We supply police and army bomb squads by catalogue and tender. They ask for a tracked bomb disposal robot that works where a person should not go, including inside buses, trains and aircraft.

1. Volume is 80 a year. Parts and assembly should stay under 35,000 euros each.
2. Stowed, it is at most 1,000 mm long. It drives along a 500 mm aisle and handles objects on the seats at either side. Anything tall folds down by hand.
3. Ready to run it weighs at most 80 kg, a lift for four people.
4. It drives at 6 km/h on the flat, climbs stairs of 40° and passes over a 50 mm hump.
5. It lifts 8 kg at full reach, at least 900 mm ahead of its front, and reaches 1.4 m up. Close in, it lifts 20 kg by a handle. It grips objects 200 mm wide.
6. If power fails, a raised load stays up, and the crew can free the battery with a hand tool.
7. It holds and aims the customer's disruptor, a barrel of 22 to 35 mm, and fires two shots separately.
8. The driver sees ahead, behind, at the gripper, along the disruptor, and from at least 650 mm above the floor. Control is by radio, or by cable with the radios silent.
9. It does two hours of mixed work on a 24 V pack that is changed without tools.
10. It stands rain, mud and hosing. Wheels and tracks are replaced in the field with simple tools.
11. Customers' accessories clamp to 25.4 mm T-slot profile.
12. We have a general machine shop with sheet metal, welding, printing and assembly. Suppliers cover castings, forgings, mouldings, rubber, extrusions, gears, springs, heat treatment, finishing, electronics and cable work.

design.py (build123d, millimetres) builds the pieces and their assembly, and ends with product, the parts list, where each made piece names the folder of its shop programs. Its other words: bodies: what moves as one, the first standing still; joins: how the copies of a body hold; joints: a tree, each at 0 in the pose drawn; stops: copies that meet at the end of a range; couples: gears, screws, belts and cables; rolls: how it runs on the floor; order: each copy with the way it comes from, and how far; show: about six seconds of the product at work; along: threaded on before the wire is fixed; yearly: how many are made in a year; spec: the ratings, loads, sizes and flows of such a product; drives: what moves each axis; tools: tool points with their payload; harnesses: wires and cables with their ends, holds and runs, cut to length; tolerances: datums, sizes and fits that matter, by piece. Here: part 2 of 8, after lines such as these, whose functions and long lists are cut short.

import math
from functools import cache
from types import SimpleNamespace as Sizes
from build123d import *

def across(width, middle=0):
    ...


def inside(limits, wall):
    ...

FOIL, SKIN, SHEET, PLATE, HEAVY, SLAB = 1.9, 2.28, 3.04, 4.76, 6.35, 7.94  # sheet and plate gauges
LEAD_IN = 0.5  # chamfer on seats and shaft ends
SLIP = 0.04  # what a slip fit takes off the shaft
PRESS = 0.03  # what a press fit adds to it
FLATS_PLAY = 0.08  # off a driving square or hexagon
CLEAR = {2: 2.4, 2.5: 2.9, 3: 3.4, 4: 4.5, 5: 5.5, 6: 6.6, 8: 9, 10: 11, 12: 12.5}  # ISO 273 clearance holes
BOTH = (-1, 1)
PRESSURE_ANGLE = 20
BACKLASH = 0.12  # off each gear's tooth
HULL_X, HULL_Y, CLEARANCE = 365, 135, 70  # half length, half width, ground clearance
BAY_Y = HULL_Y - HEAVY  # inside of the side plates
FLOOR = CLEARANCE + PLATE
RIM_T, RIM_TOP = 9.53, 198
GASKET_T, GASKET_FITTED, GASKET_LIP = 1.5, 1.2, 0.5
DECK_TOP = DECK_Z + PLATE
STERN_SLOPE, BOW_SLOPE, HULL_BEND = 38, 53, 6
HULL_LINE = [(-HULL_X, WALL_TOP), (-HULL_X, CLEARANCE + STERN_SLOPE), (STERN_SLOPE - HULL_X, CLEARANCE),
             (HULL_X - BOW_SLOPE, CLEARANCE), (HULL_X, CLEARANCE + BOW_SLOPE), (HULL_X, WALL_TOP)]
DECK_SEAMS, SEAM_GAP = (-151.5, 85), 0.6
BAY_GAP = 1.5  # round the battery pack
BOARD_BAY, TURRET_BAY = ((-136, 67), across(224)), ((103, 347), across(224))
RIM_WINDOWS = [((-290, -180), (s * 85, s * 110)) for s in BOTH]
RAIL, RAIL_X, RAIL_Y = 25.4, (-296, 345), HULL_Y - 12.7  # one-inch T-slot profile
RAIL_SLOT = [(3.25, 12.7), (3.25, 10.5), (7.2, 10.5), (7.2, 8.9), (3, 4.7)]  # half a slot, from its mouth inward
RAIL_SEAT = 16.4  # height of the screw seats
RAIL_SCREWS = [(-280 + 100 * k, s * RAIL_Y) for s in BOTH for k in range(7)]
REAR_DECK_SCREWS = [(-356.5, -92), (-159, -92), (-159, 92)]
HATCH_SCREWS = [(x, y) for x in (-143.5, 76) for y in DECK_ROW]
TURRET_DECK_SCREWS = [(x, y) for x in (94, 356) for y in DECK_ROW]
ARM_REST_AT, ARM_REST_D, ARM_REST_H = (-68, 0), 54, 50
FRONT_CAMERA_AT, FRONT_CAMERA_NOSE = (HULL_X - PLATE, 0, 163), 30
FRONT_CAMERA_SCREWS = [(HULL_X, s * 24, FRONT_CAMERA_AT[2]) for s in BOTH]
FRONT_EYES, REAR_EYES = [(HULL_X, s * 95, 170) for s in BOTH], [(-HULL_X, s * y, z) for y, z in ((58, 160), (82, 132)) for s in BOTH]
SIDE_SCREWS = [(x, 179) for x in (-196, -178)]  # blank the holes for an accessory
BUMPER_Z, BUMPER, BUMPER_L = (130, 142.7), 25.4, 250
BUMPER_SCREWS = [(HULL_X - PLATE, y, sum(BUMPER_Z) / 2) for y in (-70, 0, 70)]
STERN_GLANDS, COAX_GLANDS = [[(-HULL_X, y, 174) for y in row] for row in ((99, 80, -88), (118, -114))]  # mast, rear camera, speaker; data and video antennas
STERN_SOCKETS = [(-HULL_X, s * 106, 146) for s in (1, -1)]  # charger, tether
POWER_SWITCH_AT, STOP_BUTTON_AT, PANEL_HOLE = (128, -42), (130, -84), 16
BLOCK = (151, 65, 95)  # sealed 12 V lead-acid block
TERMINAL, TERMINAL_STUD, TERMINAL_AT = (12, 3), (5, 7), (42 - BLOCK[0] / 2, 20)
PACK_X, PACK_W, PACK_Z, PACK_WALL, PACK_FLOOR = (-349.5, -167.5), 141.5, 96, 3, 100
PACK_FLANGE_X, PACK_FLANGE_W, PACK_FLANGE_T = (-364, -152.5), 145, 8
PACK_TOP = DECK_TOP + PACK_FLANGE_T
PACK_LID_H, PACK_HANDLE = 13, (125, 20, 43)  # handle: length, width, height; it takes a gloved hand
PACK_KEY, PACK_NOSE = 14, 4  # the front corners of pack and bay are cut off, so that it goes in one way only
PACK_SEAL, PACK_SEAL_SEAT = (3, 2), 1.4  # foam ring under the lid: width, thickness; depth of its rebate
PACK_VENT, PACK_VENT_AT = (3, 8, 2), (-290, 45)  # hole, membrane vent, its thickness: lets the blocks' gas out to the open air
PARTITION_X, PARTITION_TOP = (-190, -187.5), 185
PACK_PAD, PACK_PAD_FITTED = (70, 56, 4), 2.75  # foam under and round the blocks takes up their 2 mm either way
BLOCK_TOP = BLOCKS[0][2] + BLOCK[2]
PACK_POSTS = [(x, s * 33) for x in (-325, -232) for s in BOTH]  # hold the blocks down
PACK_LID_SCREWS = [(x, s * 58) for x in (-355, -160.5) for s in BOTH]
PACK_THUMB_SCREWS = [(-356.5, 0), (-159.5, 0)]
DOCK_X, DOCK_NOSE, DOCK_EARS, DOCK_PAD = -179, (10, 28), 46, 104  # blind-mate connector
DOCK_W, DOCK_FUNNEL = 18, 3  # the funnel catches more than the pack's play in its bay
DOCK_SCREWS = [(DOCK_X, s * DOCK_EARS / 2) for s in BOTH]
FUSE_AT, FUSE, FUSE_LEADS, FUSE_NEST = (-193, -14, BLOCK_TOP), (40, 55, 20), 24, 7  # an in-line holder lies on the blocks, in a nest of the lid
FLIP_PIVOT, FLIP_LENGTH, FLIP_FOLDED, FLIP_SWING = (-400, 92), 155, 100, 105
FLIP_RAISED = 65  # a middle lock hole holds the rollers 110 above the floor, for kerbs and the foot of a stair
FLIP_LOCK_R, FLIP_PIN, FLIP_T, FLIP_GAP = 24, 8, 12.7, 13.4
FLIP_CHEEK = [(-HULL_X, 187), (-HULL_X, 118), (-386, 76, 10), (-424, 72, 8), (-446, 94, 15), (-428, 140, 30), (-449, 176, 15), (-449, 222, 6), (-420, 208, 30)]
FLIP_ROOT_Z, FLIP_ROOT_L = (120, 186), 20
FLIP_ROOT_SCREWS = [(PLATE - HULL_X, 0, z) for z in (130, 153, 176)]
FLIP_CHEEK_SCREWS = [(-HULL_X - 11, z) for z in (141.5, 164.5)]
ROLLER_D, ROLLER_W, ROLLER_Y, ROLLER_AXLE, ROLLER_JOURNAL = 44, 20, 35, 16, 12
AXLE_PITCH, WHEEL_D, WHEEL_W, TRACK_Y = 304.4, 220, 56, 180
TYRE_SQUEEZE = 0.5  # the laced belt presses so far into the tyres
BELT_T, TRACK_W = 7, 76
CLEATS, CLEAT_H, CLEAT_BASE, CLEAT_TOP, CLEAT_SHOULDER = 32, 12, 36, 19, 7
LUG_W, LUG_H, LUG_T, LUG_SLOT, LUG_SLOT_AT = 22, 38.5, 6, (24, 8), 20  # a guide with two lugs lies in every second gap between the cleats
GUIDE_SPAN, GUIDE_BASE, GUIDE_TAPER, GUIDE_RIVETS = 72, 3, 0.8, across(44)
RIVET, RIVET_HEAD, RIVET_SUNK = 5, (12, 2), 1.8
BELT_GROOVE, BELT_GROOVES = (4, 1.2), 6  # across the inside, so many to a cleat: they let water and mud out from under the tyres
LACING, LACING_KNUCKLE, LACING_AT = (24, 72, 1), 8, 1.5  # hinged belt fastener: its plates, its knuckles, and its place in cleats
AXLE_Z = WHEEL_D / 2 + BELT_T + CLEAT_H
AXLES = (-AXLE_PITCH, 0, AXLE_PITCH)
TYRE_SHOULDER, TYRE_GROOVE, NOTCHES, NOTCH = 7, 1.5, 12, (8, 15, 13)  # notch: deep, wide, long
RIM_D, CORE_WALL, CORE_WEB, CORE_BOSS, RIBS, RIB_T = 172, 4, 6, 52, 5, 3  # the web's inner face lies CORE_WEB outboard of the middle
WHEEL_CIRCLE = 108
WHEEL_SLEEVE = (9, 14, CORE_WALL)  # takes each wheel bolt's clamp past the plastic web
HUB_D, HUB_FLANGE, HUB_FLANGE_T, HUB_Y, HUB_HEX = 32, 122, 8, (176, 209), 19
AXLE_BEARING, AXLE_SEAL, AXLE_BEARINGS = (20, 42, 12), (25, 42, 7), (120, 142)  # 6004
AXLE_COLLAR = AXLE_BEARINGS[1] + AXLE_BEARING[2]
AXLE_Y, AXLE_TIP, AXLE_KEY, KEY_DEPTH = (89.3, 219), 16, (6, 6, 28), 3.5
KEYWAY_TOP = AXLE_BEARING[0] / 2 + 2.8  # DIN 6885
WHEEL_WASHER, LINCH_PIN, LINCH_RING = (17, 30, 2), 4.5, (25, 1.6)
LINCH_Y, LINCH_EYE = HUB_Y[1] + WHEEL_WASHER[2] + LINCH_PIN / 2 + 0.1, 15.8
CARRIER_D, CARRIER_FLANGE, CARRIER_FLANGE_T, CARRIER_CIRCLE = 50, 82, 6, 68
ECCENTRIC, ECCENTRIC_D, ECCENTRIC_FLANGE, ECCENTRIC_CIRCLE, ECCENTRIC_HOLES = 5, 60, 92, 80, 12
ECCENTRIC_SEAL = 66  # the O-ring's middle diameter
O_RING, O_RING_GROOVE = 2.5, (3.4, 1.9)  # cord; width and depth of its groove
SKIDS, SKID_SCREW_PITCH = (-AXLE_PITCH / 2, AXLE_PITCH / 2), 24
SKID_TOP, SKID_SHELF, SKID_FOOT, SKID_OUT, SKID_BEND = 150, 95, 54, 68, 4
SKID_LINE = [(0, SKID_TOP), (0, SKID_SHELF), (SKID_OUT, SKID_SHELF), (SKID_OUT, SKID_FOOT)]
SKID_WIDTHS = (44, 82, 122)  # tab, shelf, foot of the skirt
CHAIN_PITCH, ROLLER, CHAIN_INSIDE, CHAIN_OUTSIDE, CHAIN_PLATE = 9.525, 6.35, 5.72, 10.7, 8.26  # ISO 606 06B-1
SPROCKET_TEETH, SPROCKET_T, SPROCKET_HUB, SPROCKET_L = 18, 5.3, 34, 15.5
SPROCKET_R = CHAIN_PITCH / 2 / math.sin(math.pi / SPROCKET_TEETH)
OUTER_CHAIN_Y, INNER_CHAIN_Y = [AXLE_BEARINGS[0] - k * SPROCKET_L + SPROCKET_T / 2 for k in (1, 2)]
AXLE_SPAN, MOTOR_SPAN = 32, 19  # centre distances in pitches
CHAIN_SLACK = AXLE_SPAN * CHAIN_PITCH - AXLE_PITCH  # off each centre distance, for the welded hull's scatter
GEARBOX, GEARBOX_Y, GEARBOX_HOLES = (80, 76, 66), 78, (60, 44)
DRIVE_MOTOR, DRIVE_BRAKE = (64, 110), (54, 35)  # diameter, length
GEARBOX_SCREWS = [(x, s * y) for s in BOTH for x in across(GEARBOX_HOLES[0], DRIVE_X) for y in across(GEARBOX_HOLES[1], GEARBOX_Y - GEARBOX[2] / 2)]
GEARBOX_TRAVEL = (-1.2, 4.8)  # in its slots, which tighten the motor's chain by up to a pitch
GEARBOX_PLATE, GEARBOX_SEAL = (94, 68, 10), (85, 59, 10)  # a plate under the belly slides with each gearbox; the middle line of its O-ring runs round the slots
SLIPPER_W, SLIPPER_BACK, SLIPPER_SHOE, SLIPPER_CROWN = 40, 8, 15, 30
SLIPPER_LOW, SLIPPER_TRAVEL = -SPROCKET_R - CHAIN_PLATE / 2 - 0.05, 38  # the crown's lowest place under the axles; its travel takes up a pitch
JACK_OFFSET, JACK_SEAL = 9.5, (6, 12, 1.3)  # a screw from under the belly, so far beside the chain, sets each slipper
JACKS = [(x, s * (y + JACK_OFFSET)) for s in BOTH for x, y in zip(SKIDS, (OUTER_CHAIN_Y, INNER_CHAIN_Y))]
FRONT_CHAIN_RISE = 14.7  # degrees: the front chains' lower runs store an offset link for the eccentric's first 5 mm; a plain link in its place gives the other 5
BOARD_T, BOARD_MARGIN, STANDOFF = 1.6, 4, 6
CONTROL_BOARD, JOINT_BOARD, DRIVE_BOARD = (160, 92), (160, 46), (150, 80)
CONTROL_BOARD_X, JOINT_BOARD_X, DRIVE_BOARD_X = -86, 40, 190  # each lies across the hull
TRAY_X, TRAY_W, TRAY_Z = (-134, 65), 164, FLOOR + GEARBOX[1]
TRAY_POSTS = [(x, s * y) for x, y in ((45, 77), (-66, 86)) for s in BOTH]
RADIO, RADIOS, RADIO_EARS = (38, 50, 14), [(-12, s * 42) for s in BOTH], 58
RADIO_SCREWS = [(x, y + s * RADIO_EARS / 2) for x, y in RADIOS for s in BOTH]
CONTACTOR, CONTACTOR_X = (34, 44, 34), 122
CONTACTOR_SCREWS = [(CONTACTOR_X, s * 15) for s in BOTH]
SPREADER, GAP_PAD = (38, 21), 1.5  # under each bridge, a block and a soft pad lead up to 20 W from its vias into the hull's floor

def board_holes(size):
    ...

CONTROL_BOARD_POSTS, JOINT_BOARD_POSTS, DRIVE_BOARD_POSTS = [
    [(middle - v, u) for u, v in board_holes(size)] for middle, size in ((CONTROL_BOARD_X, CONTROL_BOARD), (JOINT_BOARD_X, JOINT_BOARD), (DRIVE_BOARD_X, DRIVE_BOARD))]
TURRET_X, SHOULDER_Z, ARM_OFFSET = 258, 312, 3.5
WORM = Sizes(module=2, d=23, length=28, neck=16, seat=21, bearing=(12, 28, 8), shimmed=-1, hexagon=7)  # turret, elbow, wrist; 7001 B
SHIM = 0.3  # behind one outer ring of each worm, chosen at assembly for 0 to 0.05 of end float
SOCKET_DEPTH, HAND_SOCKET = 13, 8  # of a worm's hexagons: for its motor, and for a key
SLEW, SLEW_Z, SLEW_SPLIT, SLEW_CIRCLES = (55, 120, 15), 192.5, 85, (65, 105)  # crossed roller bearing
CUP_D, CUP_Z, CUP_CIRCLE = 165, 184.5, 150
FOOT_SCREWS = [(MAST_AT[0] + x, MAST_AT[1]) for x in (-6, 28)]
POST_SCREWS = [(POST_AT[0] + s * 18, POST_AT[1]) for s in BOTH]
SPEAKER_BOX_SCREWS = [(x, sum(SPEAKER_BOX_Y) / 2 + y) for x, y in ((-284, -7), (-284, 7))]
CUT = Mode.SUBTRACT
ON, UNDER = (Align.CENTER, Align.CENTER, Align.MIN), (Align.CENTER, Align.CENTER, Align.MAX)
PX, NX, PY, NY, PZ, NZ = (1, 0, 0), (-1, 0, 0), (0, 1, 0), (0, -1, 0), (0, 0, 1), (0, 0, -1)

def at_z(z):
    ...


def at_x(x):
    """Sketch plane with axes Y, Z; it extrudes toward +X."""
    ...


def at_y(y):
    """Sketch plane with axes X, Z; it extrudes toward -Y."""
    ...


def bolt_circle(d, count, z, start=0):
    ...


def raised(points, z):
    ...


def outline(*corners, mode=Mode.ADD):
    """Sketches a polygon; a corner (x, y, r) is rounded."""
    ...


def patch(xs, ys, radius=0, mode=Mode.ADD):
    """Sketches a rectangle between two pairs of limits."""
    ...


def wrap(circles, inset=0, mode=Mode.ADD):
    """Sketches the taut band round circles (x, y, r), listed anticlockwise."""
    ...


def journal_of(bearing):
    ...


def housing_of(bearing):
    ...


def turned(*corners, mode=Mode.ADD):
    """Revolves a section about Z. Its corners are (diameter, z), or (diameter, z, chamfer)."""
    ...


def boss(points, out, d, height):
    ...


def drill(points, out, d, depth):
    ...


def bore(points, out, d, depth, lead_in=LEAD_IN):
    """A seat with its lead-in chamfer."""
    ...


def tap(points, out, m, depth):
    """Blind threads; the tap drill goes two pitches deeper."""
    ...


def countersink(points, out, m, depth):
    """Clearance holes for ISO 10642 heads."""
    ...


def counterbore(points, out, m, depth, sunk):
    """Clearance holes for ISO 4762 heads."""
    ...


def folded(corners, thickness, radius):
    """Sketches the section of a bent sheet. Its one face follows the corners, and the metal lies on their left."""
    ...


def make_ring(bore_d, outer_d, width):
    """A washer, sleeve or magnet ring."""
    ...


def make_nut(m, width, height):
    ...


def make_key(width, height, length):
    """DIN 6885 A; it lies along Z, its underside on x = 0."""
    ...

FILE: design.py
@cache
def make_axle_key():
    """DIN 6885 B, with square ends."""
    with BuildPart() as key:
        Box(AXLE_KEY[1], AXLE_KEY[0], AXLE_KEY[2], align=(Align.MIN, Align.CENTER, Align.MIN))
    return key.part


@cache
def make_inner_ring(bore_d, outer_d, width):
    return make_ring(bore_d, bore_d + 0.32 * (outer_d - bore_d), width)


@cache
def make_outer_ring(bore_d, outer_d, width):
    """With the balls and the sunk seals."""
    lip, land = bore_d + 0.32 * (outer_d - bore_d) + 0.06, outer_d - 0.25 * (outer_d - bore_d)
    with BuildPart() as ring:
        turned((lip, 0.3), (land, 0.3), (land, 0), (outer_d, 0), (outer_d, width), (land, width), (land, width - 0.3), (lip, width - 0.3))
    return ring.part


@cache
def make_lip_seal(bore_d, outer_d, width):
    """DIN 3760 A, open toward -Z."""
    with BuildPart() as seal:
        turned((bore_d, 1.5), (bore_d + 3, 1), (bore_d + 4, width - 2), (outer_d - 4, width - 2), (outer_d - 4, 0), (outer_d, 0, LEAD_IN), (outer_d, width), (bore_d + 2, width))
    return seal.part


@cache
def make_gland(cable_d):
    """M12 x 1.5, tightened on its cable; the thread points to -Z."""
    with BuildPart() as gland:
        turned((cable_d, -7), (12, -7, LEAD_IN), (12, 5), (14, 5), (14, 15, 2.5), (cable_d, 15))
        add(make_nut(cable_d, 14, 3.5))
    return gland.part


@cache
def make_star_knob(m, length):
    """DIN 6336 pattern, 34 across; the stud points to -Z."""
    with BuildPart() as knob:
        turned((0, -length), (m, -length, LEAD_IN), (m, 0), (13, 0), (15, 10), (0, 10))
        with BuildSketch(at_z(10)):
            Circle(17)
            with PolarLocations(19, 5):
                Circle(8, mode=CUT)
        extrude(amount=8)
    return knob.part


@cache
def make_lock_pin(d, grip):
    """Ball lock pin with a button handle; the pin points to -Z."""
    with BuildPart() as pin:
        turned((0, -grip - 6), (d - SLIP, -grip - 6, 1), (d - SLIP, 0), (13, 0), (11, 8), (20, 11), (20, 16, 1), (7, 16), (7, 18), (0, 18))
    return pin.part


# ==== Hull ====
def gearbox_slots(points, z, thickness):
    back, forth = GEARBOX_TRAVEL
    with BuildSketch(at_z(z), mode=Mode.PRIVATE) as slots:
        with Locations(*[(x + (back + forth) / 2, y) for x, y in points]):
            SlotCenterToCenter(forth - back, CLEAR[6])
    extrude(slots.sketch, amount=thickness, mode=CUT)


def make_belly_pan():
    """Stern, floor and bow in one bent plate."""
    with BuildPart() as pan:
        with BuildSketch(at_y(BAY_Y)):
            folded(HULL_LINE, PLATE, HULL_BEND)
        extrude(amount=2 * BAY_Y)
        drill([FRONT_CAMERA_AT], NX, FRONT_CAMERA_NOSE + 0.5, PLATE)
        drill(FRONT_CAMERA_SCREWS, PX, CLEAR[4], PLATE)
        drill(FRONT_EYES, PX, CLEAR[8], PLATE)
        drill(BUMPER_SCREWS, NX, CLEAR[6], PLATE)
        drill(REAR_EYES, NX, CLEAR[8], PLATE)
        drill(STERN_GLANDS + COAX_GLANDS + STERN_SOCKETS, NX, 12, PLATE)  # tapped M12 x 1.5
        drill(FLIP_ROOT_SCREWS, PX, CLEAR[6], PLATE)
        gearbox_slots(GEARBOX_SCREWS, CLEARANCE, PLATE)
        drill(raised(JACKS, FLOOR), PZ, CLEAR[6], PLATE)
        countersink(raised(DOCK_SCREWS + CONTACTOR_SCREWS + TRAY_POSTS, CLEARANCE), NZ, 4, PLATE)
        drill(raised(DRIVE_BOARD_POSTS, FLOOR), PZ, 3, PLATE)  # tapped
    return pan.part


def make_side_plate():
    with BuildPart() as plate:
        with BuildSketch():
            outline(HULL_LINE[0], *[(*c, HULL_BEND + PLATE) for c in HULL_LINE[1:-1]], HULL_LINE[-1])
            for x, d, circle, start in (*[(x, CARRIER_D, CARRIER_CIRCLE, 45) for x in AXLES[:2]], (AXLES[2] + ECCENTRIC, ECCENTRIC_D, ECCENTRIC_CIRCLE, 0)):
                with Locations((x, AXLE_Z)):
                    Circle(d / 2 + 0.15, mode=CUT)
                    with PolarLocations(circle / 2, 4, start):
                        Circle(5 / 2, mode=CUT)  # tapped
            with Locations(*SIDE_SCREWS):
                Circle(8 / 2, mode=CUT)  # tapped
            for x in SKIDS:
                with Locations((x, AXLE_Z)):
                    with GridLocations(SKID_SCREW_PITCH, SKID_SCREW_PITCH, 2, 2):
                        Circle(5 / 2, mode=CUT)  # tapped
        extrude(amount=HEAVY)
    return plate.part


def pack_outline(grow=0, mode=Mode.ADD):
    """Sketches the pack's keyed section, so much larger all round."""
    (rear, front), half, radius = inside(PACK_X, -grow), PACK_W / 2 + grow, 4 + grow
    key = PACK_KEY + grow * (2 - math.sqrt(2))
    side = [(front, half - key, radius), (front - key, half, radius), (rear, half, radius)]
    outline(*side, *[(x, -y, r) for x, y, r in side[::-1]], mode=mode)


def rim_outline(bay_gap):
    Rectangle(2 * HULL_X, 2 * HULL_Y)
    pack_outline(bay_gap, CUT)
    for xs, ys in (BOARD_BAY, TURRET_BAY, *RIM_WINDOWS):
        patch(xs, ys, 6, CUT)


def deck_holes(xs, top, thickness, size):
    """The holes of the screws that go down into the rim between two stations."""
    for m, points in ((5, RAIL_SCREWS + REAR_DECK_SCREWS + HATCH_SCREWS + TURRET_DECK_SCREWS + PACK_THUMB_SCREWS + POST_SCREWS), (6, FOOT_SCREWS)):
        if chosen := [p for p in points if xs[0] < p[0] < xs[1]]:
            drill(raised(chosen, top), PZ, size(m), thickness)


def make_rim():
    """Welded on top of the hull; the decks are screwed to it."""
    with BuildPart() as rim:
        with BuildSketch():
            rim_outline(BAY_GAP)
        extrude(amount=RIM_T)
        deck_holes(across(2 * HULL_X), RIM_T, RIM_T, float)  # tapped
    return rim.part


def make_deck_gasket():
    """In the battery bay it stands out as a lip that closes round the pack."""
    with BuildPart() as gasket:
        with BuildSketch():
            rim_outline(-GASKET_LIP)
        extrude(amount=GASKET_T)
        deck_holes(across(2 * HULL_X), GASKET_T, GASKET_T, CLEAR.get)
    return gasket.part


def deck_plate(xs):
    with BuildSketch(mode=Mode.PRIVATE) as plan:
        patch(xs, across(2 * HULL_Y), 2)
    extrude(plan.sketch, amount=PLATE)
    deck_holes(xs, PLATE, PLATE, CLEAR.get)


def make_rear_deck():
    with BuildPart() as deck:
        deck_plate((-HULL_X, DECK_SEAMS[0] - SEAM_GAP))
        with BuildSketch():
            pack_outline(BAY_GAP)
        extrude(amount=PLATE, mode=CUT)
        drill(raised(SPEAKER_BOX_SCREWS, PLATE), PZ, 4, PLATE)  # tapped
    return deck.part


def make_deck_hatch():
    with BuildPart() as deck:
        deck_plate(DECK_SEAMS)
        drill(raised([ARM_REST_AT], PLATE), PZ, CLEAR[6], PLATE)
    return deck.part


def make_turret_deck():
    with BuildPart() as deck:
        deck_plate((DECK_SEAMS[1] + SEAM_GAP, HULL_X))
        drill(raised([POWER_SWITCH_AT, STOP_BUTTON_AT], PLATE), PZ, PANEL_HOLE + 0.3, PLATE)
        with Locations((TURRET_X, 0)):
            drill([(0, 0, PLATE)], PZ, SLEW[1] + 3, PLATE)
            countersink(bolt_circle(CUP_CIRCLE, 8, PLATE, 22.5), PZ, 6, PLATE)
    return deck.part


def rail_section():
    """Corners of the T-slot profile, anticlockwise."""
    side = [(RAIL / 2, RAIL / 2 - 1), (RAIL / 2 - 1, RAIL / 2), *RAIL_SLOT, *[(-u, v) for u, v in RAIL_SLOT[::-1]]]
    return [(u * c - v * s, u * s + v * c) for c, s in ((1, 0), (0, 1), (-1, 0), (0, -1)) for u, v in side]


def make_rail():
    with BuildPart() as rail:
        with BuildSketch(at_x(RAIL_X[0])):
            outline(*rail_section())
        extrude(amount=RAIL_X[1] - RAIL_X[0])
        counterbore([(x, 0, RAIL / 2) for x, y in RAIL_SCREWS if y > 0], PZ, 5, RAIL, RAIL - RAIL_SEAT)
    return rail.part


def make_arm_rest():
    """The stowed upper arm lies on it."""
    with BuildPart() as rest:
        turned((0, 0), (ARM_REST_D - 14, 0), (ARM_REST_D - 14, ARM_REST_H - 22), (ARM_REST_D, ARM_REST_H - 12), (ARM_REST_D, ARM_REST_H, 2), (0, ARM_REST_H))
        tap([(0, 0, 0)], NZ, 6, 14)
    return rest.part


def make_bumper():
    with BuildPart() as bumper:
        with BuildSketch():
            outline((0, -BUMPER_L / 2), (BUMPER, BUMPER - BUMPER_L / 2), (BUMPER, BUMPER_L / 2 - BUMPER), (0, BUMPER_L / 2))
        extrude(amount=(BUMPER_Z[1] - BUMPER_Z[0]) / 2, both=True)
        tap([(0, p[1], 0) for p in BUMPER_SCREWS], NX, 6, 14)
    return bumper.part


def make_tow_eye():
    """DIN 580 M8; the thread points to -Z."""
    with BuildPart() as eye:
        turned((0, -13), (8, -13, 1), (8, 0), (20, 0), (17, 6), (0, 6))
        with Locations((0, 0, 18.5)):
            Torus(14, 4, rotation=(90, 0, 0))
    return eye.part


def make_front_camera():
    """Sealed drive camera with an infrared ring, behind a flange; it looks along +Z."""
    with BuildPart() as camera:
        with BuildSketch():
            SlotOverall(60, 36)
        extrude(amount=-9)
        turned((0, -26), (32, -26, 2), (32, 0), (FRONT_CAMERA_NOSE, 0), (FRONT_CAMERA_NOSE, 11, 1), (25, 11), (25, 8), (12, 8), (10, 10), (0, 10))
        boss(bolt_circle(18.5, 12, 8), PZ, 3, 1.5)
        drill([(p[1], 0, 0) for p in FRONT_CAMERA_SCREWS], PZ, 4, 9)
    return camera.part


def make_stern_socket():
    """Sealed circular socket with its cap; M12 x 1.5 toward -Z."""
    with BuildPart() as socket:
        turned((0, -9), (12, -9, LEAD_IN), (12, 6), (16, 6), (16, 17, 1), (0, 17))
        add(make_nut(10, 17, 4))
    return socket.part


def make_power_switch():
    with BuildPart() as switch:
        turned((0, -24), (14, -24), (14, -14), (PANEL_HOLE, -14), (PANEL_HOLE, 0), (20, 0), (18, 2), (13, 2), (13, 4, LEAD_IN), (0, 4))
    return switch.part


def make_stop_button():
    with BuildPart() as button:
        turned((0, -26), (14, -26), (14, -14), (PANEL_HOLE, -14), (PANEL_HOLE, 0), (22, 0), (22, 4), (15, 4), (15, 11), (29, 12), (29, 20, 3), (0, 20))
    return button.part


# ==== Battery pack ====
def make_battery_case():
    """Hangs from the rear deck by its flange. Behind the partition lie the blocks, before it the plug."""
    with BuildPart() as case:
        with BuildSketch(at_z(PACK_Z)):
            pack_outline()
        extrude(amount=DECK_TOP - PACK_Z)
        chamfer(case.faces().sort_by(Axis.Z)[0].edges(), PACK_NOSE)
        with BuildSketch(at_z(DECK_TOP)):
            patch(PACK_FLANGE_X, across(PACK_FLANGE_W), 6)
        extrude(amount=PACK_FLANGE_T)
        room_x, room_y = PACK_X, across(PACK_W)
        for xs, floor in (((room_x[0], PARTITION_X[0]), PACK_FLOOR), ((PARTITION_X[1], room_x[1]), DOCK_PAD), (room_x, PARTITION_TOP)):
            with BuildSketch(at_z(floor)):
                pack_outline(-PACK_WALL)
                patch(xs, room_y, mode=Mode.INTERSECT)
            extrude(amount=PACK_TOP - floor, mode=CUT)
        with BuildSketch(at_z(PACK_TOP)):
            patch(inside(PACK_X, PACK_WALL - PACK_SEAL[0] - 0.3), across(PACK_W - 2 * (PACK_WALL - PACK_SEAL[0] - 0.3)), 5)
        extrude(amount=-PACK_SEAL_SEAT, mode=CUT)
        with Locations((DOCK_X, 0, DOCK_PAD)):
            Box(DOCK_NOSE[0] + 0.6, DOCK_NOSE[1] + 0.6, DOCK_PAD - PACK_Z, align=UNDER, mode=CUT)
        drill(raised(DOCK_SCREWS, DOCK_PAD) + raised(PACK_LID_SCREWS, PACK_TOP), PZ, 2.3, PACK_FLANGE_T)
        drill(raised(PACK_THUMB_SCREWS, PACK_TOP), PZ, CLEAR[5], PACK_FLANGE_T)
    return case.part


def make_battery_lid():
    length, width, height = PACK_HANDLE
    with BuildPart() as lid:
        with BuildSketch():
            patch(PACK_X, across(PACK_W), 6)
        extrude(amount=PACK_LID_H)
        fillet(lid.faces().sort_by(Axis.Z)[-1].edges(), 4)
        with BuildSketch():
            patch(PACK_FLANGE_X, across(PACK_FLANGE_W), 6)
        extrude(amount=PACK_WALL)
        with BuildSketch():
            pack_outline(-PACK_WALL)
        extrude(amount=PACK_LID_H - PACK_WALL, mode=CUT)
        rear, front = across(length, sum(PACK_X) / 2)
        with BuildSketch(at_y(width / 2)):
            folded([(front, PACK_LID_H), (front, PACK_LID_H + height), (rear, PACK_LID_H + height), (rear, PACK_LID_H)], 7, 6)
        extrude(amount=width)
        roof, blocks = PACK_LID_H - PACK_WALL, BLOCK_TOP - PACK_TOP
        boss(raised(PACK_POSTS, roof), NZ, 10, roof - blocks)
        with Locations((*FUSE_AT[:2], blocks + FUSE[2] - FUSE_NEST)):
            Box(FUSE[0] + 4, FUSE[1] + 4, roof - blocks - FUSE[2] + FUSE_NEST, align=ON)
            Box(FUSE[0] + 0.6, FUSE[1] + 0.6, FUSE_NEST, align=ON, mode=CUT)
        drill(raised(PACK_LID_SCREWS, PACK_WALL), PZ, CLEAR[3], PACK_WALL)
        drill(raised(PACK_THUMB_SCREWS, PACK_WALL), PZ, CLEAR[5], PACK_WALL)
        drill([(*PACK_VENT_AT, PACK_LID_H)], PZ, PACK_VENT[0], PACK_WALL)
        drill([(*PACK_VENT_AT, PACK_LID_H - PACK_WALL)], NZ, PACK_VENT[1] + 0.2, PACK_VENT[2])
    return lid.part


def make_pack_gasket():
    with BuildPart() as gasket:
        with BuildSketch():
            patch(inside(PACK_X, PACK_WALL - PACK_SEAL[0]), across(PACK_W - 2 * (PACK_WALL - PACK_SEAL[0])), 5)
            pack_outline(-PACK_WALL, CUT)
        extrude(amount=PACK_SEAL[1])
    return gasket.part


def make_pack_vent():
    with BuildPart() as vent:
        Cylinder(PACK_VENT[1] / 2, PACK_VENT[2], align=ON)
    return vent.part


def make_battery_block():
    with BuildPart() as block:
        Box(*BLOCK, align=ON)
        fillet(block.edges().filter_by(Axis.Z), 3)
        for size, z in ((TERMINAL, BLOCK[2]), (TERMINAL_STUD, BLOCK[2] + TERMINAL[1])):
            boss([(TERMINAL_AT[0], s * TERMINAL_AT[1], z) for s in BOTH], PZ, *size)
    return block.part


def make_fuse():
    with BuildPart() as fuse:
        Box(*FUSE, align=ON)
        fillet(fuse.edges().filter_by(Axis.Y), 3)
    return fuse.part


def make_pack_pad():
    with BuildPart() as pad:
        Box(*PACK_PAD, align=ON)
    return pad.part


def make_pack_plug():
    with BuildPart() as plug:
        Box(14, DOCK_EARS + 10, 3, align=ON)
        Box(*DOCK_NOSE, 10, align=ON)
        Box(*DOCK_NOSE, DOCK_PAD - FLOOR - 11, align=UNDER)
        chamfer(plug.faces().sort_by(Axis.Z)[0].edges(), 1)
        drill([(0, y, 3) for x, y in DOCK_SCREWS], PZ, CLEAR[3], 3)
    return plug.part


def make_pack_socket():
    height = PACK_Z - FLOOR - 1
    with BuildPart() as socket:
        Box(DOCK_W, DOCK_EARS + 10, height, align=ON)
        with Locations((0, 0, 10)):
            Box(DOCK_NOSE[0] + 0.1, DOCK_NOSE[1] + 0.1, height, align=ON, mode=CUT)
        chamfer(socket.faces().sort_by(Axis.Z)[-1].inner_wires()[0].edges(), DOCK_FUNNEL)
        drill([(0, y, 0) for x, y in DOCK_SCREWS], NZ, 4, 10)
    return socket.part


@cache
def make_thumb_screw(m, length):
    with BuildPart() as screw:
        turned((0, -length), (m, -length, LEAD_IN), (m, 0), (2 * m, 0), (2 * m, 2.2 * m), (3.6 * m, 2.2 * m), (3.6 * m, 3.2 * m, 1), (0, 3.2 * m))
    return screw.part


# ==== Anti-flip bar ====
def flip_lock(angle):
    """Where the lock pin stands with the bar at an angle."""
    return FLIP_PIVOT[0] + FLIP_LOCK_R * math.cos(math.radians(angle)), FLIP_PIVOT[1] + FLIP_LOCK_R * math.sin(math.radians(angle))


def make_flip_cheek():
    with BuildPart() as cheek:
        with BuildSketch():
            outline(*FLIP_CHEEK)
        extrude(amount=HEAVY)
        drill(raised([FLIP_PIVOT, *[flip_lock(FLIP_FOLDED + swing) for swing in (0, FLIP_RAISED, FLIP_SWING)]], HEAVY), PZ, FLIP_PIN + 0.2, HEAVY)
        drill(raised(FLIP_CHEEK_SCREWS, HEAVY), PZ, CLEAR[6], HEAVY)
    return cheek.part


def make_flip_root():
    """Spaces the cheeks and holds them to the stern."""
    with BuildPart() as root:
        with BuildSketch():
            patch((-HULL_X - FLIP_ROOT_L, -HULL_X), FLIP_ROOT_Z)
        extrude(amount=FLIP_GAP / 2, both=True)
        drill(raised(FLIP_CHEEK_SCREWS, FLIP_GAP / 2), PZ, CLEAR[6], FLIP_GAP)
        tap([(-HULL_X, p[2], 0) for p in FLIP_ROOT_SCREWS], PX, 6, 13)
    return root.part


def make_flip_bar():
    with BuildPart() as bar:
        with BuildSketch():
            wrap([(0, 0, 14), (FLIP_LENGTH, 0, 13)])
        extrude(amount=FLIP_T / 2, both=True)
        drill(raised([(0, 0), (FLIP_LOCK_R, 0)], FLIP_T / 2), PZ, FLIP_PIN + 0.2, FLIP_T)
        drill([(FLIP_LOCK_R + 21 * k, 0, FLIP_T / 2) for k in range(1, 6)], PZ, 10, FLIP_T)
        bore([(FLIP_LENGTH, 0, FLIP_T / 2)], PZ, ROLLER_AXLE, FLIP_T)
    return bar.part


def make_roller_axle():
    end, grip = ROLLER_Y + ROLLER_W + 0.5, FLIP_T / 2
    half = [(ROLLER_AXLE + PRESS, grip), (ROLLER_AXLE - 0.6, grip + 1), (ROLLER_AXLE - 0.6, ROLLER_Y), (ROLLER_JOURNAL - 0.2, ROLLER_Y), (ROLLER_JOURNAL - 0.2, end, LEAD_IN), (0, end)]
    with BuildPart() as axle:
        turned(*[(c[0], -c[1], *c[2:]) for c in half[::-1]], *half)
        tap([(0, 0, end)], PZ, 8, 15)
        tap([(0, 0, -end)], NZ, 8, 15)
    return axle.part


def make_roller():
    with BuildPart() as roller:
        turned((ROLLER_JOURNAL, 0, LEAD_IN), (ROLLER_D, 0, 3), (ROLLER_D, ROLLER_W, 3), (ROLLER_JOURNAL, ROLLER_W, LEAD_IN))
    return roller.part


# ==== Wheels and tracks ====
def along_loop(radius, span, distance):
    """The place a distance along a loop round two equal wheels, clockwise from the top of the first; Y points outward."""
    half = span + math.pi * radius
    lap, rest = divmod(distance % (2 * half), half)
    turn = math.degrees(max(rest - span, 0) / radius)
    return Rot(0, 0, 180 * lap) * Pos(min(rest, span) - span / 2, 0) * Rot(0, 0, -turn) * Pos(0, radius)


def on_belt(cleats):
    """The place so many cleats along the belt's middle line, from the top of the middle wheel."""
    radius, span = (WHEEL_D + BELT_T) / 2, 2 * AXLE_PITCH
    return along_loop(radius, span, span / 2 + cleats * 2 * (span + math.pi * radius) / CLEATS)


GUIDE_PLACES = [on_belt(k + 0.5) for k in range(0, CLEATS, 2)]

def cleated_belt():
    span = 2 * AXLE_PITCH
    grooves = [k / BELT_GROOVES for k in range(CLEATS * BELT_GROOVES)]
    with BuildPart(mode=Mode.PRIVATE) as cleat:
        with BuildSketch(at_y(1)):
            Rectangle(CLEAT_BASE, TRACK_W - 0.5)
        with BuildSketch(at_y(BELT_T / 2 + CLEAT_H)):
            Rectangle(CLEAT_TOP, TRACK_W - 2 * CLEAT_SHOULDER)
        loft(ruled=True)
    with BuildPart() as track:
        with BuildSketch():
            SlotCenterToCenter(span, WHEEL_D + 2 * BELT_T)
            SlotCenterToCenter(span, WHEEL_D, mode=CUT)
            for places, wide, deep in (([on_belt(at) for at in grooves if abs(at % 2 - 0.5) > 0.25 and abs(at - LACING_AT) > 0.25], *BELT_GROOVE), (GUIDE_PLACES, LUG_W, GUIDE_BASE),
                                       ([on_belt(LACING_AT)], LACING[0], LACING[2]), ([on_belt(LACING_AT)], LACING_KNUCKLE, 2 * BELT_T)):
                with Locations(*[place * Pos(0, -BELT_T / 2) for place in places]):
                    Rectangle(wide, 2 * deep, mode=CUT)
        extrude(amount=TRACK_W / 2, both=True)
        with Locations(*[on_belt(k) for k in range(CLEATS)]):
            add(cleat.part)
    return track.part


def make_track():
    """Cleated belt, open at its lacing. It is laced round the wheels and tightened by the front axle's eccentric carrier."""
    with BuildPart() as track:
        add(cleated_belt())
        with Locations(*GUIDE_PLACES):
            drill([(0, BELT_T, z) for z in GUIDE_RIVETS], PY, RIVET, 2 * BELT_T)
    return track.part


def make_track_guide():
    """Its base lies flush in the belt, and its lugs stand along Z on both sides of the tyres."""
    half, tip = GUIDE_SPAN / 2, LUG_W / 2 - GUIDE_TAPER
    side = [(half, 0), (half - GUIDE_TAPER, LUG_H), (half - LUG_T + GUIDE_TAPER, LUG_H), (half - LUG_T, GUIDE_BASE, 2)]
    with BuildPart() as guide:
        with BuildSketch(Plane.XZ):
            outline(*side, *[(-c[0], *c[1:]) for c in side[::-1]])
        extrude(amount=LUG_W, both=True)
        with BuildSketch(Plane.YZ):
            outline((-LUG_W / 2, 0), (LUG_W / 2, 0), (tip, LUG_H, 9), (-tip, LUG_H, 9))
            with Locations((0, LUG_SLOT_AT)):
                SlotOverall(*LUG_SLOT, rotation=90, mode=CUT)
        extrude(amount=GUIDE_SPAN, both=True, mode=Mode.INTERSECT)
        bore([(x, 0, GUIDE_BASE) for x in GUIDE_RIVETS], PZ, RIVET, GUIDE_BASE, RIVET_SUNK)
    return guide.part


def make_track_rivet():
    """As set: the dome outside the belt, the tail spread flush in the guide."""
    (head, height), tail = RIVET_HEAD, RIVET + 2 * RIVET_SUNK
    with BuildPart() as rivet:
        turned((0, -BELT_T), (tail, -BELT_T), (RIVET, RIVET_SUNK - BELT_T), (RIVET, 0), (head, 0), (head, 0.3 * height), (head / 2, height), (0, height))
    return rivet.part


def make_track_lacing():
    """Two combs of plates, clinched on the belt's ends, with the pin through their knuckles. They are drawn as one"""
    length, width, plate = LACING
    with BuildPart() as lacing:
        with BuildSketch():
            for y in (-BELT_T / 2, BELT_T / 2):
                patch(across(length), (y, y + plate))
            patch(across(LACING_KNUCKLE), (-BELT_T / 2, BELT_T / 2 + 2 * plate), 2)
        extrude(amount=width / 2, both=True)
        with Locations(*[(0, BELT_T / 2, k * width / 8) for k in range(-3, 4)]):
            Box(length, BELT_T, 1.5, align=(Align.CENTER, Align.MIN, Align.CENTER), mode=CUT)
    return lacing.part


def make_tyre():
    """Solid tread, bonded to the core's coned rim."""
    outer, half = WHEEL_D / 2 + TYRE_SQUEEZE, WHEEL_W / 2
    with BuildPart() as tyre:
        with BuildSketch(Plane.XZ):
            outline((RIM_D / 2 + 0.5, -half), (outer, -half, TYRE_SHOULDER), (outer, -TYRE_GROOVE), (outer - TYRE_GROOVE, 0), (outer, TYRE_GROOVE),
                    (outer, half, TYRE_SHOULDER), (RIM_D / 2 - 0.5, half))
        revolve(axis=Axis.Z)
    return tyre.part


def make_notched_tyre():
    """The rear tyres have notched shoulders."""
    deep, wide, long = NOTCH
    with BuildPart() as tyre:
        add(make_tyre())
        with BuildSketch(at_z(-WHEEL_W / 2), at_z(WHEEL_W / 2 - long)):
            with PolarLocations(WHEEL_D / 2, NOTCHES):
                RectangleRounded(2 * deep, wide, 2)
        extrude(amount=long, mode=CUT)
    return tyre.part


def make_wheel_core():
    """Dished and ribbed; every wall has a degree of draft or more."""
    half, web, hole = WHEEL_W / 2, CORE_WEB + CORE_WALL, HUB_D + 0.3
    well, crown = RIM_D - 2 * CORE_WALL, WHEEL_W / 2
    with BuildPart(mode=Mode.PRIVATE) as rib:
        for radius, top in ((CORE_BOSS / 2 - 2, crown - 3), (well / 2 + 1.5, crown - 9)):
            with BuildSketch(at_x(radius)):
                outline((-RIB_T / 2, web - 1), (RIB_T / 2, web - 1), (RIB_T / 2 - (top - web + 1) / 40, top), ((top - web + 1) / 40 - RIB_T / 2, top))
        loft(ruled=True)
    with BuildPart() as core:
        turned((RIM_D + 1, -half), (RIM_D - 1, half), (well + 1, half), (well, web), (CORE_BOSS, web), (CORE_BOSS - 1, crown, 1.5), (hole, crown),
               (hole + 0.2, crown - CORE_WALL), (CORE_BOSS - 2 * CORE_WALL - 1, crown - CORE_WALL), (CORE_BOSS - 2 * CORE_WALL, CORE_WEB), (well, CORE_WEB), (well + 1.5, -half))
        with PolarLocations(0, RIBS, 180 / RIBS):
            add(rib.part)
        with Locations(*bolt_circle(WHEEL_CIRCLE, RIBS, CORE_WEB)):
            Cone(WHEEL_SLEEVE[1] / 2 + 0.03, WHEEL_SLEEVE[1] / 2 - 0.05, CORE_WALL, align=ON, mode=CUT)
    return core.part


def make_wheel_hub():
    """Quick-release hub: it slides onto the axle's hexagon."""
    start, end = [y - TRACK_Y for y in HUB_Y]
    with BuildPart() as hub:
        turned((0, start), (HUB_D, start, LEAD_IN), (HUB_D, CORE_WEB - HUB_FLANGE_T), (HUB_FLANGE, CORE_WEB - HUB_FLANGE_T, LEAD_IN),
               (HUB_FLANGE, CORE_WEB, LEAD_IN), (HUB_D, CORE_WEB), (HUB_D, end, 1), (0, end))
        with BuildSketch(at_z(start)):
            RegularPolygon(HUB_HEX / 2, 6, major_radius=False)
        extrude(amount=end - start, mode=CUT)
        drill(bolt_circle(WHEEL_CIRCLE, RIBS, CORE_WEB), PZ, 8, HUB_FLANGE_T)  # tapped
    return hub.part


def make_axle():
    d, (start, end), hexagon = journal_of(AXLE_BEARING), AXLE_Y, (HUB_Y[0], HUB_Y[1] - 1)
    with BuildPart() as axle:
        turned((0, start), (d, start, LEAD_IN), (d, AXLE_COLLAR), (AXLE_SEAL[0], AXLE_COLLAR, LEAD_IN),
               (AXLE_SEAL[0], hexagon[1], 3.5), (AXLE_TIP, hexagon[1]), (AXLE_TIP, end, 1), (0, end))
        with BuildSketch(at_z(hexagon[0])):
            Circle(AXLE_SEAL[0])
            RegularPolygon(HUB_HEX / 2 - 0.06, 6, major_radius=False, mode=CUT)
        extrude(amount=hexagon[1] - hexagon[0], mode=CUT)
        with Locations((AXLE_BEARING[0] / 2 - KEY_DEPTH, 0, start + AXLE_KEY[2] / 2)):  # the keyseat runs out at the end
            add(make_key(*AXLE_KEY[:2], AXLE_KEY[2] + AXLE_KEY[0]), mode=CUT)
        drill([(AXLE_TIP / 2, 0, LINCH_Y)], PX, LINCH_PIN + 0.1, AXLE_TIP)
        tap([(0, 0, start)], NZ, 6, 16)
    return axle.part


def axle_seats():
    """For both bearings and the seal of one axle."""
    seat_d, start, end = housing_of(AXLE_BEARING), AXLE_BEARINGS[0], AXLE_COLLAR + AXLE_SEAL[2]
    bore([(0, 0, start)], NZ, seat_d, AXLE_BEARING[2])
    bore([(0, 0, end)], PZ, seat_d, end - AXLE_BEARINGS[1])
    drill([(0, 0, end)], PZ, seat_d - 5, end - start)


def make_axle_carrier():
    start, flange, end = AXLE_BEARINGS[0], HULL_Y + CARRIER_FLANGE_T, AXLE_COLLAR + AXLE_SEAL[2]
    with BuildPart() as carrier:
        turned((0, start), (CARRIER_D, start, 1), (CARRIER_D, HULL_Y), (CARRIER_FLANGE, HULL_Y), (CARRIER_FLANGE, flange, 1), (CARRIER_D, flange), (CARRIER_D, end, 1), (0, end))
        axle_seats()
        drill(bolt_circle(CARRIER_CIRCLE, 4, flange, 45), PZ, CLEAR[5], CARRIER_FLANGE_T)
    return carrier.part


def make_eccentric_carrier():
    """The axle lies on Z, the middle of spigot and flange toward +X. A pin spanner in the spare holes turns it."""
    with BuildPart() as carrier:
        boss([(0, 0, HULL_Y)], PZ, CARRIER_D, AXLE_COLLAR + AXLE_SEAL[2] - HULL_Y)
        with Locations((ECCENTRIC, 0, HULL_Y)):
            boss([(0, 0, 0)], NZ, ECCENTRIC_D, HULL_Y - AXLE_BEARINGS[0])
            boss([(0, 0, 0)], PZ, ECCENTRIC_FLANGE, CARRIER_FLANGE_T)
            add(make_ring(*across(2 * O_RING_GROOVE[0], ECCENTRIC_SEAL), O_RING_GROOVE[1]), mode=CUT)
            drill(bolt_circle(ECCENTRIC_CIRCLE, ECCENTRIC_HOLES, 0), NZ, CLEAR[5], CARRIER_FLANGE_T)
        axle_seats()
    return carrier.part


def make_carrier_seal():
    with BuildPart() as ring:
        Torus(ECCENTRIC_SEAL / 2, O_RING / 2)
    return ring.part


def make_bearing_spacer():
    return make_ring(AXLE_BEARING[0] + 0.2, 25, AXLE_BEARINGS[1] - AXLE_BEARINGS[0] - AXLE_BEARING[2])


def make_sprocket_spacer():
    with BuildPart() as spacer:
        add(make_ring(AXLE_BEARING[0] + 0.2, SPROCKET_HUB, SPROCKET_L))
        Box(KEYWAY_TOP, AXLE_KEY[0], SPROCKET_L, align=(Align.MIN, Align.CENTER, Align.MIN), mode=CUT)
    return spacer.part


def make_linch_pin():
    with BuildPart() as pin:
        boss([(-12, 0, 0)], PX, LINCH_PIN, 31)
        drill([(LINCH_EYE, LINCH_PIN / 2, 0)], PY, LINCH_RING[1] + 0.4, LINCH_PIN)
    return pin.part


def make_linch_pin_ring():
    """Hinged in the pin's eye, and snapped down round the axle's end."""
    with BuildPart() as ring:
        with Locations(Pos(LINCH_EYE, 0) * Rot(0, 7.2, 0) * Pos(0.15 - LINCH_RING[0] / 2, 0)):
            Torus(LINCH_RING[0] / 2, LINCH_RING[1] / 2)
    return ring.part


def make_track_skid():
    """Keeps the lower run of the track from folding up on a stair's edge. X is forward, Y outward."""
    tab, shelf, foot = [w / 2 for w in SKID_WIDTHS]
    with BuildPart() as skid:
        with BuildSketch(at_x(0)):
            folded(SKID_LINE, SHEET, SKID_BEND)
        extrude(amount=foot, both=True)
        side = [(foot, SKID_FOOT, 5), (shelf, SKID_SHELF - 10), (shelf, SKID_SHELF + 12), (tab, SKID_TOP, 5)]
        with BuildSketch(at_y(SKID_OUT + SHEET)):
            outline(*side, *[(-c[0], *c[1:]) for c in side[::-1]])
        extrude(amount=SKID_OUT + SHEET, mode=Mode.INTERSECT)
        drill(SKID_SCREWS, PY, CLEAR[5], SHEET)
    return skid.part


def make_skid_gusset():
    shelf = SKID_SHELF + SHEET
    with BuildPart() as gusset:
        with BuildSketch():
            outline((SHEET + 6, shelf), (SKID_OUT - 6, shelf), (SKID_OUT - 6, shelf + 3), (SHEET + 3, SKID_TOP - 5), (SHEET, SKID_TOP - 5), (SHEET, shelf + 6))
        extrude(amount=SHEET)
    return gusset.part


# ==== Chain drive ====
def make_sprocket():
    """The teeth lie about z = 0, with a gap on the keyway's side; the hub is toward +Z."""
    tip, half = round(2 * SPROCKET_R + 0.6 * ROLLER, 1), SPROCKET_T / 2
    with BuildPart() as sprocket:
        turned((0, -half), (tip, -half, 0.8), (tip, half, 0.8), (SPROCKET_HUB, half), (SPROCKET_HUB, SPROCKET_L - half), (0, SPROCKET_L - half))
        with BuildSketch():
            with PolarLocations(SPROCKET_R, SPROCKET_TEETH):
                wrap([(0, 0, 0.505 * ROLLER), (ROLLER / 2, 0, 0.72 * ROLLER)])
        extrude(amount=SPROCKET_T / 2, both=True, mode=CUT)
        with BuildSketch(at_z(-SPROCKET_T / 2)):
            Circle(AXLE_BEARING[0] / 2)
            patch((0, KEYWAY_TOP), across(AXLE_KEY[0]))
        extrude(amount=SPROCKET_L, mode=CUT)
    return sprocket.part


def make_chain(span, turn):
    """A closed loop round sprockets at the origin and along X; the first has a gap at the angle turn."""
    pitch_angle, lap, length = 360 / SPROCKET_TEETH, span + SPROCKET_TEETH / 2, span * CHAIN_PITCH - CHAIN_SLACK
    rollers = []
    for k in range(2 * span + SPROCKET_TEETH):
        half, links = divmod(k + (90 - turn) % pitch_angle / pitch_angle, lap)
        run = lambda n: min(n, span) * length / span + max(n - span, 0) * math.radians(pitch_angle) * SPROCKET_R
        rollers.append(along_loop(SPROCKET_R, length, half * run(lap) + run(links)))
    with BuildPart() as chain:
        with BuildSketch(at_z(-CHAIN_OUTSIDE / 2), at_z(CHAIN_INSIDE / 2)):
            with Locations((length / 2, 0)):  # the side plates as two bands
                SlotCenterToCenter(length, 2 * SPROCKET_R + CHAIN_PLATE)
                SlotCenterToCenter(length, 2 * SPROCKET_R - CHAIN_PLATE, mode=CUT)
        extrude(amount=(CHAIN_OUTSIDE - CHAIN_INSIDE) / 2)
        with Locations(*[Pos(length / 2, 0) * place for place in rollers]):
            Cylinder(ROLLER / 2, CHAIN_INSIDE)
    return chain.part


def raised_run():
    """The front chain's shoe: its middle and the radius of the pitch line over it; and the length of each slope."""
    radius, rise = SLIPPER_CROWN + CHAIN_PLATE / 2 + 0.05, math.radians(FRONT_CHAIN_RISE)
    slope = (AXLE_PITCH / 2 - (SPROCKET_R + radius) * math.sin(rise)) / math.cos(rise)
    return Vector(AXLE_PITCH / 2, slope * math.sin(rise) - (SPROCKET_R + radius) * math.cos(rise)), radius, slope


def make_front_chain():
    """Its lower run rises over the slipper's shoe."""
    (shoe, radius, slope), rise, count = raised_run(), FRONT_CHAIN_RISE, 2 * AXLE_SPAN + SPROCKET_TEETH + 1
    bends = ((Vector(AXLE_PITCH, 0), SPROCKET_R, (90, 0, -90 - rise)), (shoe, -radius, (-90 - rise, -90, rise - 90)), (Vector(), SPROCKET_R, (rise - 90, 180, 90)))

    def loop(grow):
        with BuildLine(mode=Mode.PRIVATE):
            arcs = [ThreePointArc(*[middle + Vector(r + grow, 0).rotate(Axis.Z, angle) for angle in angles]) for middle, r, angles in bends]
            return [leg for before, arc in zip(arcs[-1:] + arcs, arcs) for leg in (Line(before @ 1, arc @ 0), arc)]

    legs, wrapped, rollers = loop(0), (180 + rise) * SPROCKET_TEETH / 360, []
    pitch = sum(legs[k].length for k in (0, 2, 3, 4)) / (count - 2 * wrapped)
    links = [wrapped if k in (1, 5) else leg.length / pitch for k, leg in enumerate(legs)]
    for k, leg in enumerate(legs):
        rollers += [leg @ share for n in range(count) if 0 <= (share := (n + 0.5 - sum(links[:k])) / links[k]) < 1]
    outer, inner = [Wire(loop(s * CHAIN_PLATE / 2)) for s in (1, -1)]
    with BuildPart() as chain:
        for z in (-CHAIN_OUTSIDE / 2, CHAIN_INSIDE / 2):  # the side plates as two bands
            extrude(Pos(0, 0, z) * Face(outer, [inner]), amount=(CHAIN_OUTSIDE - CHAIN_INSIDE) / 2, dir=PZ)
        with Locations(*rollers):
            Cylinder(ROLLER / 2, CHAIN_INSIDE)
    return chain.part


def make_gearbox_plate():
    with BuildPart() as plate:
        with BuildSketch():
            RectangleRounded(*GEARBOX_PLATE)
        extrude(amount=-PLATE)
        with BuildSketch():
            for grow, mode in ((O_RING_GROOVE[0], Mode.ADD), (-O_RING_GROOVE[0], CUT)):
                RectangleRounded(GEARBOX_SEAL[0] + grow, GEARBOX_SEAL[1] + grow, GEARBOX_SEAL[2] + grow / 2, mode=mode)
        extrude(amount=-O_RING_GROOVE[1], mode=CUT)
        countersink([(x, y, -PLATE) for x in across(GEARBOX_HOLES[0]) for y in across(GEARBOX_HOLES[1])], NZ, 6, PLATE)
    return plate.part


def make_gearbox_seal():
    with BuildPart() as ring:
        with BuildSketch(mode=Mode.PRIVATE) as groove:
            RectangleRounded(*GEARBOX_SEAL)
        with BuildSketch(Plane.XZ):
            with Locations((GEARBOX_SEAL[0] / 2, 0)):
                Circle(O_RING / 2)
        sweep(path=groove.wire())
    return ring.part


def gearbox_holes(side):
    return [(x, side * GEARBOX[1] / 2, z) for x in across(GEARBOX_HOLES[0]) for z in across(GEARBOX_HOLES[1], -GEARBOX[2] / 2)]


def make_drive_gearmotor():
    """Right-angle gearbox, motor and brake; the output is along +Z."""
    with BuildPart() as motor:
        Box(*GEARBOX, align=UNDER)
        fillet(motor.edges().filter_by(Axis.Z), 4)
        boss([(GEARBOX[0] / 2, 0, -GEARBOX[2] / 2)], PX, *DRIVE_MOTOR)
        boss([(GEARBOX[0] / 2 + DRIVE_MOTOR[1], 0, -GEARBOX[2] / 2)], PX, *DRIVE_BRAKE)
        drill([(0, 0, 0)], PZ, AXLE_BEARING[0] + 0.06, 30)
        for side in BOTH:
            drill(gearbox_holes(side), (0, side, 0), 6, 14)
    return motor.part


def make_drive_gearmotor_shaft():
    end = INNER_CHAIN_Y + SPROCKET_T / 2 - GEARBOX_Y
    with BuildPart() as shaft:
        turned((0, -30), (AXLE_BEARING[0], -30), (AXLE_BEARING[0], 0.5), (AXLE_BEARING[0] + PRESS, 0.5), (AXLE_BEARING[0] + PRESS, end, LEAD_IN), (0, end))
        with Locations((AXLE_BEARING[0] / 2 - KEY_DEPTH, 0, end / 2)):
            add(make_key(*AXLE_KEY[:2], 14))
    return shaft.part


def chain_slipper(chain_y):
    """Slides on the skid's upper screws, whose lock nuts are set once to let it; its shoe lifts the chain's lower run. The origin is level with the crown."""
    reach, hanger = BAY_Y - chain_y + CHAIN_OUTSIDE / 2 + 1, SKID_SCREW_PITCH / 2 - SLIPPER_LOW
    with BuildPart() as slipper:
        with BuildSketch():
            patch(across(SLIPPER_W), (-SLIPPER_SHOE, hanger + 7), 3)
        extrude(amount=SLIPPER_BACK)
        with BuildSketch():
            patch(across(SLIPPER_W), across(2 * SLIPPER_SHOE), 3)
            with Locations((0, -SLIPPER_CROWN)):
                Circle(SLIPPER_CROWN, mode=Mode.INTERSECT)
        extrude(amount=reach)
        with BuildSketch():
            with Locations(*[(x, hanger - SLIPPER_TRAVEL / 2) for x in across(SKID_SCREW_PITCH)]):
                SlotCenterToCenter(SLIPPER_TRAVEL, CLEAR[5], rotation=90)
        extrude(amount=SLIPPER_BACK, mode=CUT)
        drill([(0, 0, BAY_Y - chain_y - JACK_OFFSET)], PY, 6, SLIPPER_SHOE)  # tapped
    return slipper.part


def make_rear_chain_slipper():
    return chain_slipper(OUTER_CHAIN_Y)


def make_front_chain_slipper():
    return chain_slipper(INNER_CHAIN_Y)


# ==== Electronics in the hull ====
def make_board_tray():
    with BuildPart() as tray:
        with BuildSketch():
            patch(TRAY_X, across(TRAY_W + 4), 4)
            patch(across(18, TRAY_POSTS[3][0]), across(2 * TRAY_POSTS[3][1] + 14), 4)
            for x, size in ((CONTROL_BOARD_X + 22, 30), (JOINT_BOARD_X, 26)):
                patch(across(size, x), across(110), 8, CUT)
        extrude(amount=SHEET)
        drill(raised(TRAY_POSTS, SHEET), PZ, CLEAR[4], SHEET)
        drill(raised(CONTROL_BOARD_POSTS + JOINT_BOARD_POSTS + RADIO_SCREWS, SHEET), PZ, 3, SHEET)  # tapped
    return tray.part


def bare_board(size):
    with BuildPart() as board:
        with BuildSketch():
            RectangleRounded(*size, 2)
        extrude(amount=BOARD_T)
        drill(raised(board_holes(size), BOARD_T), PZ, 3.2, BOARD_T)
    return board.part


def make_control_board():
    return bare_board(CONTROL_BOARD)


@cache
def make_joint_board():
    return bare_board(JOINT_BOARD)


def make_drive_board():
    return bare_board(DRIVE_BOARD)


def make_heat_spreader():
    with BuildPart() as spreader:
        with BuildSketch():
            RectangleRounded(*SPREADER, 2)
        extrude(amount=PLATE)
    return spreader.part


def make_gap_pad():
    with BuildPart() as pad:
        Box(SPREADER[0] - 2, SPREADER[1] - 2, GAP_PAD, align=ON)
    return pad.part


def make_standoff():
    with BuildPart() as standoff:
        with BuildSketch():
            RegularPolygon(5.5 / 2, 6, major_radius=False)
        extrude(amount=STANDOFF)
        boss([(0, 0, 0)], NZ, 3, SHEET)
        drill([(0, 0, STANDOFF)], PZ, 3, STANDOFF - 0.8)
    return standoff.part


def make_radio():
    with BuildPart() as radio:
        Box(*RADIO, align=ON)
        Box(12, RADIO_EARS + 8, 3, align=ON)
        drill([(0, s * RADIO_EARS / 2, 3) for s in BOTH], PZ, CLEAR[3], 3)
    return radio.part


def make_contactor():
    with BuildPart() as contactor:
        Box(*CONTACTOR, align=ON)
        fillet(contactor.edges().filter_by(Axis.Z), 3)
        drill([(0, y, 0) for x, y in CONTACTOR_SCREWS], NZ, 4, 10)
    return contactor.part


# ==== Worm drives ====
def cut_worm_thread(worm):
    """A single right-hand start; at z = 0 the gap is on +X."""
    lead, slope = math.pi * worm.module, math.tan(math.radians(PRESSURE_ANGLE))
    side = [(worm.d / 2 + h, lead / 4 + BACKLASH / 2 + h * slope) for h in (-1.25 * worm.module, 1.2 * worm.module)]
    with BuildPart(mode=Mode.PRIVATE) as groove:
        with BuildSketch(Plane.XZ):
            outline(*side, *[(r, -z) for r, z in side[::-1]])
        with BuildLine():
            Helix(lead, lead, worm.d / 2)
        sweep(is_frenet=True)
    turns = math.ceil(worm.length / 2 / lead + 0.45)
    for k in range(-turns, turns):
        add(Pos(0, 0, k * lead) * groove.part, mode=CUT)


def hexagon_hole(width, zs):
    with BuildSketch(at_z(zs[0]), mode=Mode.PRIVATE) as section:
        RegularPolygon(width / 2, 6, major_radius=False)
    extrude(section.sketch, amount=zs[1] - zs[0], mode=CUT)


def hexagon_flats(width, zs):
    with BuildSketch(at_z(zs[0]), mode=Mode.PRIVATE) as section:
        Circle(width)
        RegularPolygon((width - FLATS_PLAY) / 2, 6, major_radius=False, mode=CUT)
    extrude(section.sketch, amount=zs[1] - zs[0], mode=CUT)


def socket_worm(worm, tail=0, far_socket=0):
    """A worm between two equal journals, with a socket for the motor's shaft toward -Z."""
    journal, tip, end = journal_of(worm.bearing), worm.d + 2 * worm.module, worm.seat + worm.bearing[2] - 0.2
    land = lambda s: s * (worm.seat - SHIM * (s == worm.shimmed))
    half = lambda s, stop: [(journal, s * stop, LEAD_IN), (journal, land(s)), (worm.neck, land(s)), (worm.neck, s * worm.length / 2), (tip, s * worm.length / 2)]
    with BuildPart() as shaft:
        turned((0, -end - tail), *half(-1, end + tail), *half(1, end)[::-1], (0, end))
        cut_worm_thread(worm)
        drill([(0, 0, -end - tail)], NZ, worm.hexagon, SOCKET_DEPTH + 2)
        hexagon_hole(worm.hexagon, (-end - tail, SOCKET_DEPTH - end - tail))
        if far_socket:
            drill([(0, 0, end)], PZ, worm.hexagon, far_socket + 2)
            hexagon_hole(worm.hexagon, (end - far_socket, end))
    return shaft.part


@cache
def make_worm():
    return socket_worm(WORM)
